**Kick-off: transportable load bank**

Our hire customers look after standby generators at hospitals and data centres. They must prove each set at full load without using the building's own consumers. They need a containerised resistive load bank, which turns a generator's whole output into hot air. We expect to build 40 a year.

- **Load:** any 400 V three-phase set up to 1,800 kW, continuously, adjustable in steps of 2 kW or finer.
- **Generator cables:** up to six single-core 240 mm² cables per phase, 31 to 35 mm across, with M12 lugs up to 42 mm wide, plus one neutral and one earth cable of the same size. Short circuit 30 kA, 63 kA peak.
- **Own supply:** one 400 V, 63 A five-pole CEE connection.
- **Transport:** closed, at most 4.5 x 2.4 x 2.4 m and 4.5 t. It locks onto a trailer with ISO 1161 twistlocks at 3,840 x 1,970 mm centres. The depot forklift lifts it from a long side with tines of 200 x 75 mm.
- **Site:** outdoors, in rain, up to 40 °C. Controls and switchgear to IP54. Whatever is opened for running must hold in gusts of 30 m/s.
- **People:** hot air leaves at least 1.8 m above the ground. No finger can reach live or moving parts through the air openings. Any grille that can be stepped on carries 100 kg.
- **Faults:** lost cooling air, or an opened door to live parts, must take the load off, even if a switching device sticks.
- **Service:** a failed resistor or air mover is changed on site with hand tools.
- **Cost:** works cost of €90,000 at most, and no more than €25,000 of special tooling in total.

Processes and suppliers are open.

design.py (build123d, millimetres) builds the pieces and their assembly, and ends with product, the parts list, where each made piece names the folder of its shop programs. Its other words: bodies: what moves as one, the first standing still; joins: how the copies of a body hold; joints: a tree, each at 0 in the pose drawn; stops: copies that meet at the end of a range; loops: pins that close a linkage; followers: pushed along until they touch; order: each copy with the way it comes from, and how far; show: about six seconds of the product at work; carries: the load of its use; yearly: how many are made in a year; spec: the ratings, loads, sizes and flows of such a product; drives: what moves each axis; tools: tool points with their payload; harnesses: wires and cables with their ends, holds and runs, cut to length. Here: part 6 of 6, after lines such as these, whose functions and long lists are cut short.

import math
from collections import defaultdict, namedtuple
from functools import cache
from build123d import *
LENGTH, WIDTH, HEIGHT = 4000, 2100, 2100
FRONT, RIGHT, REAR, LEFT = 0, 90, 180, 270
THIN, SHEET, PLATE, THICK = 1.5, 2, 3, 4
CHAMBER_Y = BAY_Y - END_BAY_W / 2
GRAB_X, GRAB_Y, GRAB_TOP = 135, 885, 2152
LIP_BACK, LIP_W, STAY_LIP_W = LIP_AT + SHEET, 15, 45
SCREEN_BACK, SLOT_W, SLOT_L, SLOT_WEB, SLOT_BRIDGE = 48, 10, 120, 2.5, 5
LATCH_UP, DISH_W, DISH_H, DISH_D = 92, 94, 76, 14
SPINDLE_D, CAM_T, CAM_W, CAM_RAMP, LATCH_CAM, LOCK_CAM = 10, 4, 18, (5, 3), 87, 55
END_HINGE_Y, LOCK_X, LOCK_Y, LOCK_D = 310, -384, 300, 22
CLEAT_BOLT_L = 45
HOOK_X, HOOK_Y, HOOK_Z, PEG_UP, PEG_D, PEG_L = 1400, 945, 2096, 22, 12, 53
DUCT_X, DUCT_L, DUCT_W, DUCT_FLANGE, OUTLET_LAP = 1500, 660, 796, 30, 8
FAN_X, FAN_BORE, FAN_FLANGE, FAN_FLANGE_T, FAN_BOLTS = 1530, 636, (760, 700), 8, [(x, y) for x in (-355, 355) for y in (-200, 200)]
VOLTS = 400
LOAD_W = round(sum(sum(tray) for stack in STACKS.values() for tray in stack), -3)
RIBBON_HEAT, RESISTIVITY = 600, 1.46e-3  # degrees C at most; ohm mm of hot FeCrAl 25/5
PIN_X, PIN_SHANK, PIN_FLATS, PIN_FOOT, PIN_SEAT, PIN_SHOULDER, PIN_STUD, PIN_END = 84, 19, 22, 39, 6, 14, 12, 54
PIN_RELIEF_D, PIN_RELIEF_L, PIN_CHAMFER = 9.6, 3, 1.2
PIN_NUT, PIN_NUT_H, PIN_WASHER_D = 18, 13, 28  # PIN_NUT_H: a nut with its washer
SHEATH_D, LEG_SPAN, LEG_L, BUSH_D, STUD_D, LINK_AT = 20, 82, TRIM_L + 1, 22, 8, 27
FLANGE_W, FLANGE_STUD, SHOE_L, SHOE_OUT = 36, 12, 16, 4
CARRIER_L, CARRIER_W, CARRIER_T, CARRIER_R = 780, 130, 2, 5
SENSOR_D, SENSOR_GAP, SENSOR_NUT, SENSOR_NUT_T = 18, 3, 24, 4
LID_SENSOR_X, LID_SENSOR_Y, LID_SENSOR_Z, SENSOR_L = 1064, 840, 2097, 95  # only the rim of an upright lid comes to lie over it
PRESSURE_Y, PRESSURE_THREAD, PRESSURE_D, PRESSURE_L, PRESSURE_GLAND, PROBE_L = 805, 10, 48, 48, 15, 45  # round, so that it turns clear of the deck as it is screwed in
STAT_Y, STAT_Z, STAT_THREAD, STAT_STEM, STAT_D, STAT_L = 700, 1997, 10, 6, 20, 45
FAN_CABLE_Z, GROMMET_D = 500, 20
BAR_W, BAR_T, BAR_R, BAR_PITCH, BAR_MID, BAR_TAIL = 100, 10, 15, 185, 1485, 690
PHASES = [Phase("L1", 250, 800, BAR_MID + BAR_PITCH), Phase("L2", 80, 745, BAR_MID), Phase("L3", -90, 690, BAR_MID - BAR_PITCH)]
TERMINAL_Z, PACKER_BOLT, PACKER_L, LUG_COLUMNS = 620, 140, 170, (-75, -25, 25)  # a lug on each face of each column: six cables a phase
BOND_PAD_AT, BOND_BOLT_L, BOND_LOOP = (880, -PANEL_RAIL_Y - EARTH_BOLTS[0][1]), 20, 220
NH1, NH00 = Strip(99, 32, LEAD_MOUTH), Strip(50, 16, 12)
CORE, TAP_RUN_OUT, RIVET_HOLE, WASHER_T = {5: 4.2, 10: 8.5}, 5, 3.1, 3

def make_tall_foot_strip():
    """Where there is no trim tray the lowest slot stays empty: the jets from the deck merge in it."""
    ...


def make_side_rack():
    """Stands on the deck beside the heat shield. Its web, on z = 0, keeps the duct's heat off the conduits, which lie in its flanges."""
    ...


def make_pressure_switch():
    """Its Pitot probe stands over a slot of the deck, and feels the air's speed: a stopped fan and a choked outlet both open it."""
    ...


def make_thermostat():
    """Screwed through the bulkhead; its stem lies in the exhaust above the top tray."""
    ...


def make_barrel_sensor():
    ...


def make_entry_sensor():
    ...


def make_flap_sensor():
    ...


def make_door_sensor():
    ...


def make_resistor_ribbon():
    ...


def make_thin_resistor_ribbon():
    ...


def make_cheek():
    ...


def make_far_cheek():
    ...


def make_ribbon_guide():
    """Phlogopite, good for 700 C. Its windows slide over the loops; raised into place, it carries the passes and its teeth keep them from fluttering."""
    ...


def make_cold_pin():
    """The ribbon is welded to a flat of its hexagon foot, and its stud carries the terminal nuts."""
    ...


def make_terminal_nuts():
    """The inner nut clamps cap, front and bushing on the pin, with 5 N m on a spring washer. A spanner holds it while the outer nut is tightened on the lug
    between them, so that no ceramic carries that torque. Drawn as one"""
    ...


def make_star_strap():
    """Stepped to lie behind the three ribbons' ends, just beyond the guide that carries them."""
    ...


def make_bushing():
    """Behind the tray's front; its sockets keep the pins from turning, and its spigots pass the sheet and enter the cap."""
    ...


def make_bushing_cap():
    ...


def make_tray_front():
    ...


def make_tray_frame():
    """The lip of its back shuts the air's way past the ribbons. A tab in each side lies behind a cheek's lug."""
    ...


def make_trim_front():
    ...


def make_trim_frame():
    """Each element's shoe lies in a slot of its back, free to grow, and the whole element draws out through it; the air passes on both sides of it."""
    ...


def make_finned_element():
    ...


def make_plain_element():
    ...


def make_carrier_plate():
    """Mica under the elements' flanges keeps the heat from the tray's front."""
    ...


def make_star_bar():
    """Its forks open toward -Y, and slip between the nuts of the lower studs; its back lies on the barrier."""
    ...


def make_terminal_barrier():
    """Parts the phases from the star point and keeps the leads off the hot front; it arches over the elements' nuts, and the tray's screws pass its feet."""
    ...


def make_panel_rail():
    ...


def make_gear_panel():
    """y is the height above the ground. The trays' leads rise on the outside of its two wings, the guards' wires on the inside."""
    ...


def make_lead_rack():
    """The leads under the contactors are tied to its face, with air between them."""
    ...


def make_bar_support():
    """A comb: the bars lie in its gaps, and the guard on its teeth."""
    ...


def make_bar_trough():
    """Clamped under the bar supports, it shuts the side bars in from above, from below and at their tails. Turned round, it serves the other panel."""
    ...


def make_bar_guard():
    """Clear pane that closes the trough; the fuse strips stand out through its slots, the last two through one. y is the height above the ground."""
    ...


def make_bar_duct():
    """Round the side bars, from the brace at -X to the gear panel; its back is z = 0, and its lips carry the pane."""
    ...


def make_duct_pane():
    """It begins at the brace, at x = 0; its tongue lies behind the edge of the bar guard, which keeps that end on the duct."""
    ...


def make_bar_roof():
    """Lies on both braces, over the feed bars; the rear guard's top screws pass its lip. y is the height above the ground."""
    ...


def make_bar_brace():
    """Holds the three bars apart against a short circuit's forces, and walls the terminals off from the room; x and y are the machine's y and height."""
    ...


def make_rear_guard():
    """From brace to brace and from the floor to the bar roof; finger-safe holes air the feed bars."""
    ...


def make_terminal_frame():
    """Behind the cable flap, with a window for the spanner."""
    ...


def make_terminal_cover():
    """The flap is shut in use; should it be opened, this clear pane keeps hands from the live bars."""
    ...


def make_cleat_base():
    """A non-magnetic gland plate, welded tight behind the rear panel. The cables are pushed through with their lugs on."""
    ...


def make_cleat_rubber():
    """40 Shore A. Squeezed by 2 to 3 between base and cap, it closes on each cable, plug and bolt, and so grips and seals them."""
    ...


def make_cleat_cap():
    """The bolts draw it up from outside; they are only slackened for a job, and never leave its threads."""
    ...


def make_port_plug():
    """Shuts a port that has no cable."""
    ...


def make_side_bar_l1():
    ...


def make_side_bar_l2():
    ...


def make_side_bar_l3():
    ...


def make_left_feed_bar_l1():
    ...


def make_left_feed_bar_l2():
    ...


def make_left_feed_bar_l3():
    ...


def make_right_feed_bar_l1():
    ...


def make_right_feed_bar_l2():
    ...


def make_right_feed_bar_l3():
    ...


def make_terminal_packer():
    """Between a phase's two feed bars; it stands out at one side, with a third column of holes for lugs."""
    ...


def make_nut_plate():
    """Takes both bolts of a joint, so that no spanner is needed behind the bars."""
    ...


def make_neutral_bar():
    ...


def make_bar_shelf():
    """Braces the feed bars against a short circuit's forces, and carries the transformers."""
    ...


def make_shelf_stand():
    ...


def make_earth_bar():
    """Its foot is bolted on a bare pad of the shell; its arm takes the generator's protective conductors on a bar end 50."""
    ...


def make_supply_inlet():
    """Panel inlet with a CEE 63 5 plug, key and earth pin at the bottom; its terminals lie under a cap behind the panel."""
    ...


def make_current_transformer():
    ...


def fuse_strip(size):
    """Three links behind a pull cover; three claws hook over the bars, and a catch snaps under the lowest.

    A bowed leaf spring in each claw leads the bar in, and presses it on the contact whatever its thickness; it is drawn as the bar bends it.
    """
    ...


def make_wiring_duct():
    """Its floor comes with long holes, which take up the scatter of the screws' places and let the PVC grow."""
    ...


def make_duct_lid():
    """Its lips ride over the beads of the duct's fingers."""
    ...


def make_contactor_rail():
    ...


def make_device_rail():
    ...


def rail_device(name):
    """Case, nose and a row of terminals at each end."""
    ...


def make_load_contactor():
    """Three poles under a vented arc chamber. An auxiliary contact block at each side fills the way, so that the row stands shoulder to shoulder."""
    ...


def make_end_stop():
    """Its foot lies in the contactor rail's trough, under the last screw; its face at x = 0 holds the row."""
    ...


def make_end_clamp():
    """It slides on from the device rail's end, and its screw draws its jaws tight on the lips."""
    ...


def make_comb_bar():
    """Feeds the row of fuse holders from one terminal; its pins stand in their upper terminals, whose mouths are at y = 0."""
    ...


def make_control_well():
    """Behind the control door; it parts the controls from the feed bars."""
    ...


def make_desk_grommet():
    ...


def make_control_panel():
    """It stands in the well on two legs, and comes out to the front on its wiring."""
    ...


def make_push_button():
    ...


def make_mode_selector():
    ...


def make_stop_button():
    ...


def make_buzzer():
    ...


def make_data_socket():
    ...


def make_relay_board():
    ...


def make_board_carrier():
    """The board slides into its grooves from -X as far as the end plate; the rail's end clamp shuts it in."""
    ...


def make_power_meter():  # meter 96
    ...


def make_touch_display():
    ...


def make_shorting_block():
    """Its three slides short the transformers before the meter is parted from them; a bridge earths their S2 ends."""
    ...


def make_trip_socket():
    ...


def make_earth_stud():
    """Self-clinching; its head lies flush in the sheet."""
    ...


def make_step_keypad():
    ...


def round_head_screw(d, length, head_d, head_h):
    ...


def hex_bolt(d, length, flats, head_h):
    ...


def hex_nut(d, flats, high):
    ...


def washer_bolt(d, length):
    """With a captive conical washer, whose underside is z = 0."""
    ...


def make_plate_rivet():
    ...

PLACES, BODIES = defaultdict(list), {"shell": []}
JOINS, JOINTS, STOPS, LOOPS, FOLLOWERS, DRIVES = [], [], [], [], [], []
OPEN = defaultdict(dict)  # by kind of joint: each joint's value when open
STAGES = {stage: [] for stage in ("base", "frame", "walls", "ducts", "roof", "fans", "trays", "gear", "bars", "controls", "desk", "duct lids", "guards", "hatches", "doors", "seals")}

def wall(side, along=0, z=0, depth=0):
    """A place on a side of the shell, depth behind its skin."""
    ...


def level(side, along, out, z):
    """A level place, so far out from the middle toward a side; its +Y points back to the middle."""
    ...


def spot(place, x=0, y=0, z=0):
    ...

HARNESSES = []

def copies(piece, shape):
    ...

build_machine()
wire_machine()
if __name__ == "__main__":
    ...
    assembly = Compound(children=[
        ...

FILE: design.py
        *copies("Tall foot strip", make_tall_foot_strip()),  # Tall foot strip
        *copies("Side rack", make_side_rack()),  # Side rack
        *copies("Pressure switch", make_pressure_switch()),  # Pressure switch
        *copies("Thermostat", make_thermostat()),  # Thermostat
        *copies("Barrel sensor", make_barrel_sensor()),  # Barrel sensor
        *copies("Entry sensor", make_entry_sensor()),  # Entry sensor
        *copies("Flap sensor", make_flap_sensor()),  # Flap sensor
        *copies("Door sensor", make_door_sensor()),  # Door sensor
        *copies("Resistor ribbon", make_resistor_ribbon()),  # Resistor ribbon
        *copies("Thin resistor ribbon", make_thin_resistor_ribbon()),  # Thin resistor ribbon
        *copies("Cheek", make_cheek()),  # Cheek
        *copies("Far cheek", make_far_cheek()),  # Far cheek
        *copies("Ribbon guide", make_ribbon_guide()),  # Ribbon guide
        *copies("Cold pin", make_cold_pin()),  # Cold pin
        *copies("Terminal nuts", make_terminal_nuts()),  # Terminal nuts
        *copies("Star strap", make_star_strap()),  # Star strap
        *copies("Bushing", make_bushing()),  # Bushing
        *copies("Bushing cap", make_bushing_cap()),  # Bushing cap
        *copies("Pin bolt", washer_bolt(10, BOND_BOLT_L)),  # Pin bolt
        *copies("Tray front", make_tray_front()),  # Tray front
        *copies("Tray frame", make_tray_frame()),  # Tray frame
        *copies("Trim front", make_trim_front()),  # Trim front
        *copies("Trim frame", make_trim_frame()),  # Trim frame
        *copies("Element 3333 W", make_finned_element()),  # Element 3333 W
        *copies("Element 1667 W", make_plain_element()),  # Element 1667 W
        *copies("Element 667 W", make_plain_element()),  # Element 667 W
        *copies("Element 333 W", make_plain_element()),  # Element 333 W
        *copies("Element nut", hex_nut(STUD_D, 13, 6.8)),  # Element nut
        *copies("Carrier plate", make_carrier_plate()),  # Carrier plate
        *copies("Star bar", make_star_bar()),  # Star bar
        *copies("Terminal barrier", make_terminal_barrier()),  # Terminal barrier
        *copies("Panel rail", make_panel_rail()),  # Panel rail
        *copies("Gear panel", make_gear_panel()),  # Gear panel
        *copies("Bar support", make_bar_support()),  # Bar support
        *copies("Bar trough", make_bar_trough()),  # Bar trough
        *copies("Bar guard", make_bar_guard()),  # Bar guard
        *copies("Bar duct", make_bar_duct()),  # Bar duct
        *copies("Duct pane", make_duct_pane()),  # Duct pane
        *copies("Bar roof", make_bar_roof()),  # Bar roof
        *copies("Bar brace", make_bar_brace()),  # Bar brace
        *copies("Rear guard", make_rear_guard()),  # Rear guard
        *copies("Terminal frame", make_terminal_frame()),  # Terminal frame
        *copies("Terminal cover", make_terminal_cover()),  # Terminal cover
        *copies("Cleat base", make_cleat_base()),  # Cleat base
        *copies("Cleat rubber", make_cleat_rubber()),  # Cleat rubber
        *copies("Cleat cap", make_cleat_cap()),  # Cleat cap
        *copies("Port plug", make_port_plug()),  # Port plug
        *copies("Lead rack", make_lead_rack()),  # Lead rack
        *copies("Side bar L1", make_side_bar_l1()),  # Side bar L1
        *copies("Side bar L2", make_side_bar_l2()),  # Side bar L2
        *copies("Side bar L3", make_side_bar_l3()),  # Side bar L3
        *copies("Left feed bar L1", make_left_feed_bar_l1()),  # Left feed bar L1
        *copies("Left feed bar L2", make_left_feed_bar_l2()),  # Left feed bar L2
        *copies("Left feed bar L3", make_left_feed_bar_l3()),  # Left feed bar L3
        *copies("Right feed bar L1", make_right_feed_bar_l1()),  # Right feed bar L1
        *copies("Right feed bar L2", make_right_feed_bar_l2()),  # Right feed bar L2
        *copies("Right feed bar L3", make_right_feed_bar_l3()),  # Right feed bar L3
        *copies("Terminal packer", make_terminal_packer()),  # Terminal packer
        *copies("Nut plate", make_nut_plate()),  # Nut plate
        *copies("Neutral bar", make_neutral_bar()),  # Neutral bar
        *copies("Bar shelf", make_bar_shelf()),  # Bar shelf
        *copies("Shelf stand", make_shelf_stand()),  # Shelf stand
        *copies("Earth bar", make_earth_bar()),  # Earth bar
        *copies("Supply inlet", make_supply_inlet()),  # Supply inlet
        *copies("Current transformer", make_current_transformer()),  # Current transformer
        *copies("Fuse strip", fuse_strip(NH1)),  # Fuse strip
        *copies("Feeder strip", fuse_strip(NH00)),  # Feeder strip
        *copies("Meter strip", fuse_strip(NH00)),  # Meter strip
        *copies("Load contactor", make_load_contactor()),  # Load contactor
        *copies("Wiring duct", make_wiring_duct()),  # Wiring duct
        *copies("Duct lid", make_duct_lid()),  # Duct lid
        *copies("Device rail", make_device_rail()),  # Device rail
        *copies("Contactor rail", make_contactor_rail()),  # Contactor rail
        *copies("End stop", make_end_stop()),  # End stop
        *copies("End clamp", make_end_clamp()),  # End clamp
        *copies("Earth terminals", rail_device("Earth terminals")),  # Earth terminals
        *copies("Distribution block", rail_device("Distribution block")),  # Distribution block
        *copies("Auxiliary breaker", rail_device("Auxiliary breaker")),  # Auxiliary breaker
        *copies("Control breaker", rail_device("Control breaker")),  # Control breaker
        *copies("Control supply", rail_device("Control supply")),  # Control supply
        *copies("Safety relay", rail_device("Safety relay")),  # Safety relay
        *copies("Trip relay", rail_device("Trip relay")),  # Trip relay
        *copies("Circuit protector", rail_device("Circuit protector")),  # Circuit protector
        *copies("Guard terminals", rail_device("Guard terminals")),  # Guard terminals
        *copies("Controller", rail_device("Controller")),  # Controller
        *copies("Motor breaker", rail_device("Motor breaker")),  # Motor breaker
        *copies("Small contactor", rail_device("Small contactor")),  # Small contactor
        *copies("Fuse holder", rail_device("Fuse holder")),  # Fuse holder
        *copies("Comb bar", make_comb_bar()),  # Comb bar
        *copies("Control well", make_control_well()),  # Control well
        *copies("Desk grommet", make_desk_grommet()),  # Desk grommet
        *copies("Control panel", make_control_panel()),  # Control panel
        *copies("Push button", make_push_button()),  # Push button
        *copies("Mode selector", make_mode_selector()),  # Mode selector
        *copies("Stop button", make_stop_button()),  # Stop button
        *copies("Power meter", make_power_meter()),  # Power meter
        *copies("Touch display", make_touch_display()),  # Touch display
        *copies("Step keypad", make_step_keypad()),  # Step keypad
        *copies("Shorting block", make_shorting_block()),  # Shorting block
        *copies("Trip socket", make_trip_socket()),  # Trip socket
        *copies("Earth stud", make_earth_stud()),  # Earth stud
        *copies("Earth nut", hex_nut(6, 10, 5.2)),  # Earth nut
        *copies("Buzzer", make_buzzer()),  # Buzzer
        *copies("Data socket", make_data_socket()),  # Data socket
        *copies("Relay board", make_relay_board()),  # Relay board
        *copies("Board carrier", make_board_carrier()),  # Board carrier
        *copies("Hatch screw", round_head_screw(8, 16, 14, 4.4)),  # Hatch screw
        *copies("Barrier screw", round_head_screw(6, 16, 10.5, 3.3)),  # Barrier screw
        *copies("Door screw", round_head_screw(6, 12, 10.5, 3.3)),  # Door screw
        *copies("Tray screw", round_head_screw(6, 12, 10.5, 3.3)),  # Tray screw
        *copies("Gear screw", round_head_screw(5, 10, 9.5, 3.7)),  # Gear screw
        *copies("Long screw", round_head_screw(5, 20, 9.5, 3.7)),  # Long screw
        *copies("Bolt M10x25", hex_bolt(10, 25, 16, 6.4)),  # Bolt M10x25
        *copies("Washer bolt M10x30", washer_bolt(10, 30)),  # Washer bolt M10x30
        *copies("Washer bolt M10x45", washer_bolt(10, CLEAT_BOLT_L)),  # Washer bolt M10x45
        *copies("Washer bolt M8x16", washer_bolt(8, 16)),  # Washer bolt M8x16
        *copies("Bolt M8x30", hex_bolt(8, 30, 13, 5.3)),  # Bolt M8x30
        *copies("Bar bolt", washer_bolt(12, 50)),  # Bar bolt
        *copies("Lap bolt", washer_bolt(12, 40)),  # Lap bolt
        *copies("Plate rivet", make_plate_rivet()),  # Plate rivet
    ])


def made(material, finish, *names):
    return {name: {"folder": name.lower().replace(" ", "_"), "material": material, "finish": finish} for name in names}


def bought(what, finish, material, grams, **more):
    return {"bought": what, "finish": finish, "material": material, "grams": grams, **more}


def thread(male, d, pitch, z0, z1, at=(0, 0)):
    return {"male": male, "d": d, "pitch": pitch, "from": [*at, z0], "to": [*at, z1]}


def bought_washer_bolt(d, length, grams):
    pitch = {8: 1.25, 10: 1.5, 12: 1.75}[d]
    return bought(f"hexagon bolt M{d} x {length} with captive conical washer, 8.8", "zinc steel", STEEL, grams, threads=[thread(True, d, pitch, 0, WASHER_T - length)])


PAINT, STEEL, STAINLESS, BRIGHT, GEAR = "#e8e9e7 paint", "mild steel S235", "stainless steel 304", "stainless steel", "PA6-GF30 V0"
WELD_ON, STAY, T_LATCH, LOCK = "weld-on hinge 14 x 104", "self-locking telescopic stay 400 to 595", "folding T-handle latch with key", "quarter-turn lock 22"
STRAP, DOOR_LATCH, LID_LATCH = "cold-room strap hinge 200", "cold-room lever latch with key, base gasket and inside release", "weld-on hook latch"
HEAVY_STAY = "heavy self-locking telescopic stay 400 to 595, rod 12, holds 4 kN"
FAN = "axial fan 630, 5.25 m3/s at 700 Pa, with motor 400 V 7.5 kW 2900 rpm IP55"
SPINDLE, CAM_NUT = ([thread(male, SPINDLE_D, 1, -LIP_BACK, -LIP_BACK - CAM_T - 6)] for male in (True, False))
BARREL = [thread(True, LOCK_D, 1.5, -1, -LIP_BACK)]
SENSOR_THREAD = [thread(True, SENSOR_D, 1, 0, 15 - SENSOR_L)]
FLANGE_THREAD = [thread(True, STUD_D, 1.25, -CARRIER_T, FLANGE_STUD)]
PIECES = {
    **made("cast steel", PAINT, "Corner fitting right", "Corner fitting left"),
    **made(STEEL, PAINT, "Corner post", "Side sill", "End sill", "Fork sleeve", "Cross tunnel", "End tunnel", "Room joist", "End joist", "Room floor", "Plenum floor", "Side mullion",
           "End mullion", "Side transom", "Louvre head", "End transom", "Side top rail", "End top rail", "Roof bow", "Chamber wall", "Room wall", "Front louvre wall",
           "Rear louvre wall", "Niche wall", "Inlet niche", "Louvre blade", "Earth pad", "Door surround", "Rear panel", "Bulkhead", "Room roof", "Chamber roof", "Kerb", "Roof lid", "Hinge rail",
           "Lid stop", "Lid peg", "Grab pad", "Grab leg", "Side hatch seat", "End hatch seat", "Side hatch frame", "End hatch frame", "Side hatch collar", "End hatch collar", "Side flap",
           "End flap", "Service door", "Service door lip", "Control collar", "Control well", "Control panel", "Ladder door", "Ladder recess", "Rung", "Door collar", "Fan deck",
           "Fan box", "Fan cradle", "Panel rail", "Vent box", "High vent box", "Floor trunk", "Door flag", "Sensor bracket", "Side rack", "Terminal frame",
           "Cable flap", "Cable hatch collar", "Lid rib"),
    **made(STAINLESS, BRIGHT, "Outlet screen", "Side inlet screen", "End inlet screen", "Data plate", "Duct liner", "Head strip", "Foot strip", "Tray front", "Tray frame",
           "Tall foot strip", "Star strap", "Trim front", "Trim frame", "Screen bearer", "Sensor cup", "Cleat base", "Cleat cap"),
    "Cold pin": {"folder": "cold_pin", "material": STAINLESS, "finish": BRIGHT, "threads": [thread(True, PIN_STUD, 1.75, PIN_SHOULDER + PIN_RELIEF_L, PIN_END)]},
    **made("kanthal FeCrAl", "steel", "Resistor ribbon", "Thin resistor ribbon"),
    **made("ceramic C410", "#d9c7a0 plastic", "Cheek", "Far cheek"),
    **made("ceramic steatite", "#efeadc plastic", "Bushing", "Bushing cap"),
    **made("galvanised steel DX51D", "zinc steel", "Gear panel", "Lead rack", "Shelf stand", "End stop", "Bar trough", "Bar duct", "Bar roof"),
    **made(STEEL, "zinc steel", "Nut plate"),
    **made("steel DC01", "silver paint", "Heat shield"),
    **made("copper ETP", "copper", "Star bar", "Terminal packer", "Neutral bar", "Earth bar", *(f"{kind} bar {phase.name}" for kind in ("Side", "Left feed", "Right feed") for phase in PHASES)),
    **made("copper ETP", "tin", "Earth plate"),
    **made("GPO-3 laminate", "#9c2f24 plastic", "Bar shelf", "Bar support", "Bar brace", "Terminal barrier"),
    **{name: bought("self-adhesive EPDM sponge strip 12 x 6, cut and joined", "black rubber", "foam", grams)
       for name, grams in (("Side flap seal", 28), ("End flap seal", 33), ("Cable flap seal", 30), ("Service door seal", 41), ("Door seal", 58))},
    "Lid seal": bought("self-adhesive silicone sponge strip 12 x 6, 200 C, cut and joined", "black rubber", "foam", 60),
    **made("rubber EPDM", "black rubber", "Left transit", "Right transit", "Cleat rubber"),
    **made("mica sheet", "#c9bd9c plastic", "Carrier plate", "Ribbon guide"),
    **made("PC V0", "clear", "Bar guard", "Duct pane", "Rear guard", "Terminal cover"),
    **made("FR4", "green plastic", "Relay board"),
    "Cable grommet": bought("sealing grommet 20 for cable 10 to 14", "black rubber", "rubber EPDM", 4),
    "Desk grommet": bought("sealing grommet 32 for cable 20 to 26", "black rubber", "rubber EPDM", 7),
    "Filter fan": bought("snap-in filter fan 292, 900 m3/h, IP54, 230 V 165 W", "light grey plastic", "ABS V0", 3600),
    "Exit filter": bought("snap-in exit filter 292, IP54", "light grey plastic", "ABS V0", 750),
    "Pressure switch": bought("differential air pressure switch with Pitot probe, closes at 150 Pa, 24 V 1 A", "black plastic", GEAR, 90, threads=[thread(True, PRESSURE_THREAD, 1, 0, -9)]),
    "Thermostat": bought("stem thermostat, opens at 180 C, 24 V 1 A", BRIGHT, STAINLESS, 130, threads=[thread(True, STAT_THREAD, 1, 0, -9)]),
    "Barrel sensor": bought("ferrous proximity switch M18, non-flush, range 8 mm, dry contact 24 V 1 A, IP67, 180 C", BRIGHT, STAINLESS, 90, threads=SENSOR_THREAD),
    "Entry sensor": bought("ferrous proximity switch M18, dry contact 24 V 1 A, 70 C", BRIGHT, STAINLESS, 90, threads=SENSOR_THREAD),
    "Flap sensor": bought("ferrous proximity switch M18, dry contact 24 V 1 A, 70 C", BRIGHT, STAINLESS, 90, threads=SENSOR_THREAD),
    "Door sensor": bought("ferrous proximity switch with M18 foot, dry contact 24 V 1 A", "yellow plastic", GEAR, 50, threads=[thread(True, SENSOR_D, 1, 0, -10)]),
    "Supply inlet": bought("CEE panel inlet 400 V 63 A, 5-pole", "red plastic", GEAR, 700),
    "Buzzer": bought("alarm buzzer 22, 24 V 0.5 W", "red plastic", GEAR, 30, threads=BARREL),
    "Data socket": bought("panel socket 22, RJ45, for a serial line", "black plastic", GEAR, 30, threads=BARREL),
    "Board carrier": bought("board carrier 108 for DIN rail, 300 long, with end plate", "green plastic", "PVC", 210),
    "End clamp": bought("screw end clamp for DIN rail 35", "grey plastic", GEAR, 15),
    "Blind grommet": bought("blind grommet 14", "black rubber", "rubber EPDM", 3),
    "Port plug": bought("blanking plug 34 for a cable seal", "black plastic", "PA6", 20),
    "Hinge pin right": bought(WELD_ON, PAINT, STEEL, 90),
    "Hinge pin left": bought(WELD_ON, PAINT, STEEL, 90),
    "Hinge socket": bought(WELD_ON, PAINT, STEEL, 50),
    "Stay foot": bought(STAY, BRIGHT, STAINLESS, 20),
    "Stay tube": bought(STAY, BRIGHT, STAINLESS, 170),
    "Stay rod": bought(STAY, BRIGHT, STAINLESS, 105),
    "Lid stay foot": bought(HEAVY_STAY, BRIGHT, STAINLESS, 55),
    "Lid stay tube": bought(HEAVY_STAY, BRIGHT, STAINLESS, 550),
    "Lid stay rod": bought(HEAVY_STAY, BRIGHT, STAINLESS, 310),
    "Latch dish": bought(T_LATCH, "chrome", STAINLESS, 280, threads=[thread(True, LOCK_D, 1.5, -DISH_D, -LIP_BACK)]),
    "Latch bracket": bought("latch bracket with captive nut M22", "zinc steel", STEEL, 110, threads=[thread(False, LOCK_D, 1.5, -DISH_D - 1, -DISH_D - 10)]),
    "Barrel nut": bought("lock nut M22 x 1.5", "zinc steel", STEEL, 12, threads=[thread(False, LOCK_D, 1.5, -SHEET, -SHEET - 6)]),
    "Key cap": bought(T_LATCH, "black plastic", "PA6", 8),
    "T handle": bought(T_LATCH, "chrome", STAINLESS, 110, threads=SPINDLE),
    "Latch cam": bought("latch cam 87 with nut", "zinc steel", STEEL, 55, threads=CAM_NUT),
    "Lock body": bought(LOCK, "black paint", "zinc", 60, threads=BARREL),
    "Lock insert": bought(LOCK, "black paint", "zinc", 25, threads=SPINDLE),
    "Lock cam": bought("lock cam 55 with nut", "zinc steel", STEEL, 38, threads=CAM_NUT),
    "Lid latch base": bought(LID_LATCH, "chrome", STAINLESS, 110),
    "Lid lever right": bought(LID_LATCH, "chrome", STAINLESS, 240),
    "Lid lever left": bought(LID_LATCH, "chrome", STAINLESS, 240),
    "Hinge butt": bought(STRAP, "chrome", STAINLESS, 290),
    "Hinge strap": bought(STRAP, "chrome", STAINLESS, 700),
    "Door latch body": bought(DOOR_LATCH, "chrome", STAINLESS, 650),
    "Door lever": bought(DOOR_LATCH, "chrome", STAINLESS, 600),
    "Door release": bought(DOOR_LATCH, "green paint", STAINLESS, 130),
    "Door keeper": bought("keeper for a cold-room latch", "chrome", STAINLESS, 280),
    "Fan casing": bought(FAN, "zinc steel", STEEL, 39000, threads=[thread(False, 8, 1.25, 0, -FAN_FLANGE_T, at) for at in FAN_BOLTS]),
    "Fan motor": bought(FAN, "#3b5f8a paint", "cast iron", 52000),
    "Fan rotor": bought(FAN, "aluminium", "aluminium A356", 24000),
    "Element 3333 W": bought("finned tubular U heating element 20, 231 V 3333 W, with stud flange and terminal nuts", BRIGHT, STAINLESS, 2150, threads=FLANGE_THREAD),
    **{f"Element {w} W": bought(f"tubular U heating element 20, 231 V {w} W, with stud flange and terminal nuts", BRIGHT, STAINLESS, 1450, threads=FLANGE_THREAD) for w in (1667, 667, 333)},
    "Current transformer": bought("current transformer 3000/5 A, class 0.5", "black plastic", GEAR, 1100),
    "Fuse strip": bought("clip-on NH1 fuse strip for bars at 185, with three 200 A links", "dark grey plastic", GEAR, 5300),
    "Feeder strip": bought("clip-on NH00 fuse strip for bars at 185, with three 100 A links", "dark grey plastic", GEAR, 2900),
    "Meter strip": bought("clip-on NH00 fuse strip for bars at 185, with three 20 A links", "dark grey plastic", GEAR, 2900),
    "Comb bar": bought("three-phase comb busbar 16 mm2, 24 pins, with feed terminal", "light grey plastic", GEAR, 290),
    "Load contactor": bought("contactor 3-pole 200 A AC-1, electronic coil 230 V 5 W (200 VA to close) with 24 V control input, and auxiliary contacts", "light grey plastic", GEAR, 2500),
    "Wiring duct": bought("slotted wiring duct 60 x 80", "grey plastic", "PVC", 700),
    "Duct lid": bought("snap-on lid 60 for wiring duct", "grey plastic", "PVC", 220),
    "Device rail": bought("DIN rail 35 x 7.5, slotted, 1400 long", "zinc steel", STEEL, 440),
    "Contactor rail": bought("top-hat rail 75 x 25, slotted, 1400 long", "zinc steel", STEEL, 2650),
    "Earth terminals": bought("earth terminal block 4 x 16 mm2", "green plastic", GEAR, 200),
    "Distribution block": bought("distribution terminal block 4-pole 125 A", "grey plastic", GEAR, 420),
    "Auxiliary breaker": bought("circuit breaker 4-pole 63 A, lockable", "white plastic", GEAR, 480),
    "Control breaker": bought("circuit breaker 2-pole 6 A", "white plastic", GEAR, 230),
    "Control supply": bought("power supply 230 V to 24 V 240 W", "aluminium", "aluminium 5052-H32", 1000),
    "Safety relay": bought("safety relay 24 V 2 W, with four force-guided contacts", "yellow plastic", GEAR, 340),
    "Circuit protector": bought("electronic circuit breaker 24 V, 8 channels of 2 A, with minus terminals", "grey plastic", GEAR, 220),
    "Guard terminals": bought("terminal block 6 x 2.5 mm2, with plug-in bridges from 2 to 3 and from 4 to 5", "grey plastic", GEAR, 60),
    "Controller": bought("programmable controller 24 V 12 W with RS232 and RS485", "dark grey plastic", GEAR, 600),
    "Motor breaker": bought("motor circuit breaker 13 to 18 A", "dark grey plastic", GEAR, 280),
    "Small contactor": bought("contactor 3-pole 18 A AC-3 32 A AC-1, coil 24 V 3 W, with mirror break contact", "light grey plastic", GEAR, 480),
    "Fuse holder": bought("fuse holder 3-pole with 10 x 38 links of 20 A or less", "white plastic", GEAR, 190),
    "Power meter": bought("power meter 96 x 96, 24 V 3 W", "black plastic", "PC V0", 380),
    "Touch display": bought("touch display 7 inch with 24 digital channels and RS485, 24 V 8 W", "black plastic", "PC V0", 650),
    "Stop button": bought("emergency stop button 22", "red plastic", GEAR, 70, threads=BARREL),
    "Mode selector": bought("selector switch 22, three ways", "black plastic", GEAR, 60, threads=BARREL),
    "Push button": bought("lit push button 22, 24 V, with two make contacts", "green plastic", GEAR, 45, threads=BARREL),
    "Step keypad": bought("snap-in key panel with 24 lit keys and RS485, 24 V 5 W", "black plastic", "PC V0", 700),
    "Shorting block": bought("snap-in shorting terminal block for three current transformers, with earth bridge", "black plastic", GEAR, 260),
    "Trip socket": bought("panel socket 22, 2-pole 250 V 5 A, IP67", "black plastic", GEAR, 30, threads=BARREL),
    "Trip relay": bought("twin relay module 24 V 1 W, contacts 250 V 5 A; the two in parallel open 0.5 s late", "grey plastic", GEAR, 160),
    "Pin bolt": bought("hexagon bolt M10 x 20 with captive conical washer, A2", BRIGHT, STAINLESS, 30, threads=[thread(True, 10, 1.5, 0, WASHER_T - BOND_BOLT_L)]),
    "Terminal nuts": bought("pair of hexagon nuts M12 with conical washers, A4", BRIGHT, "stainless steel 316", 55, threads=[thread(False, PIN_STUD, 1.75, WASHER_T, 2 * PIN_NUT_H)]),
    "Hatch screw": {"bought": "ISO7380 M8x16", "finish": BRIGHT},
    "Door screw": {"bought": "ISO7380 M6x12", "finish": BRIGHT},
    "Tray screw": {"bought": "ISO7380 M6x12", "finish": BRIGHT},
    "Barrier screw": {"bought": "ISO7380 M6x16", "finish": BRIGHT},
    "Element nut": {"bought": "ISO4032 M8", "finish": BRIGHT},
    "Earth stud": {"bought": "STUD M6x16"},
    "Earth nut": {"bought": "ISO4032 M6"},
    "Gear screw": {"bought": "ISO7045 M5x10"},
    "Long screw": {"bought": "ISO7045 M5x20"},
    **{f"Bolt {size}": {"bought": f"ISO4017 {size}"} for size in ("M8x30", "M10x25")},
    **{f"Washer bolt M{d}x{length}": bought_washer_bolt(d, length, grams) for d, length, grams in ((8, 16, 15), (10, 30, 36), (10, CLEAT_BOLT_L, 45))},
    "Lap bolt": bought_washer_bolt(12, 40, 60),
    "Bar bolt": bought_washer_bolt(12, 50, 68),
    "Plate rivet": {"bought": "RIVET 3x4"},
}


def opening(*kinds, to=1):
    return {name: value * to for kind in kinds for name, value in OPEN[kind].items()}


# Load: 400 V, 2,887 A from the generator's cables (six of 240 mm2 a phase, through the cleat) to the feed bars (two of 100 x 10 a phase, through the transformers) and the side bars.
#   19 trays of 100 kW (144 A) and one of 50 kW: fuse strip (200 A), "Way n feed", load contactor, "Way n leads" (50 mm2), cold pins, ribbons (1.6 ohms a phase), star strap.
#   Trim steps of 20, 10, 10, 5, 2, 2 and 1 kW, in eight groups of 14.4 A at most: feeder strip, comb bar, fuse holder, small contactor, leads of 4 mm2, sheathed elements, star bar.
#   Meter: its voltages from the meter strip through a fuse holder (2 A), its currents from the transformers through the shorting block (2.5 mm2). Their S2 ends and the control panel are earthed.
#   Earth: the earth bar (50 x 10) is bolted on a bare pad of the welded shell, and each gear panel is bonded to another by "Panel bond n" (120 mm2).
# Auxiliaries: 400 V, 63 A from the site to the supply inlet, the lockable auxiliary breaker and the distribution block; its branches are 10 mm2 silicone, good for 75 A.
#   Each fan (7.5 kW, 14 A): motor breaker, small contactor, 4 x 2.5 mm2 in a sleeve. Filter fan and control supply: first control breaker, 1.5 mm2.
#   The load contactors' coils close on 230 V from the second control breaker; the relay boards only drive their control inputs.
# Control: 24 V from the control supply, through the protector's channels of 2 A. Either stop button opens the first safety relay, and all contactors drop.
#   Air flow, exhaust heat, upright lids, shut doors and the shut cable flap lie in the one loop of the second safety relay; if it opens, all load drops, and the fans run on.
#   Keypad, display, meter, data sockets and relay boards reach the controller by multicore cables.
#   The break contacts of all load steps' contactors lie in one loop, which holds the trip relay: a welded contactor bars the reset and, by the trip socket, opens the generator's breaker.
#   All of these are in the harness "Auxiliaries and controls".
product = {
    "name": "Containerised resistive load bank, 2,000 kW",
    "yearly": 40,
    "pieces": PIECES,
    "bodies": BODIES,
    "joins": JOINS,
    "joints": JOINTS,
    "stops": STOPS,
    "loops": LOOPS,
    "followers": FOLLOWERS,
    "drives": DRIVES,
    "harnesses": HARNESSES,
    "tools": [{"on": "Left feed bar L2-1", "at": [PHASES[1].x, PHASES[1].y + 1.5 * BAR_T, TERMINAL_Z + 40], "payload_kg": 20}],  # the generator's cables of one phase
    "carries": [{"on": [copy], "newtons": 1000} for copy in ("Rung-4", "Outlet screen-1")],  # a man on the ladder, and on the roof
    "order": [entry for steps in STAGES.values() for entry in steps],
    "show": [
        {"move": opening("lid lever", "inlet handle"), "seconds": 0.5},
        {"move": opening("lid", "inlet"), "seconds": 1.5},
        {"move": {drive["joint"]: 1440 for drive in DRIVES}, "seconds": 2.5, "steady": True},
        {"move": opening("door lever", "end door lock", "control door lock", "cable flap handle"), "seconds": 0.5},
        {"move": opening("ladder door", "end door", "control door", "cable flap"), "seconds": 1.5},
    ],
    "spec": {
        "size": [LENGTH, WIDTH, GRAB_TOP],
        "grams": 3_600_000,
        "volts": VOLTS, "watts": LOAD_W, "amps": round(LOAD_W / VOLTS / math.sqrt(3)), "hz": 50, "ka": 30, "cooling": "AF", "ip": "IP54",
        "hot": {"Resistor ribbon-1": RIBBON_HEAT},
        "flows": [{"of": "air", "in": spot(wall(LEFT), -CHAMBER_Y, FAN_CABLE_Z, -2 * SCREEN_BACK), "out": spot(level(LEFT, -CHAMBER_Y, DUCT_X, HOOK_Z))}],  # through one chamber
        "mates": [["Left feed bar L2-1", "bar end 100"], ["Neutral bar-1", "bar end 100"], ["Device rail-1", "DIN rail"], ["Controller-1", "DIN foot"],
                  ["Earth bar-1", "bar end 50"], ["Supply inlet-1", "CEE 63 5 plug"], ["Control panel-1", "22 mm hole"], ["Control panel-1", "cutout 96"]],
        "swap": {"pull": [-1, 0, 0], "grip": "Tray front-1", "release": "Tray screw-1", "live": False, "tools": True},
    },
}
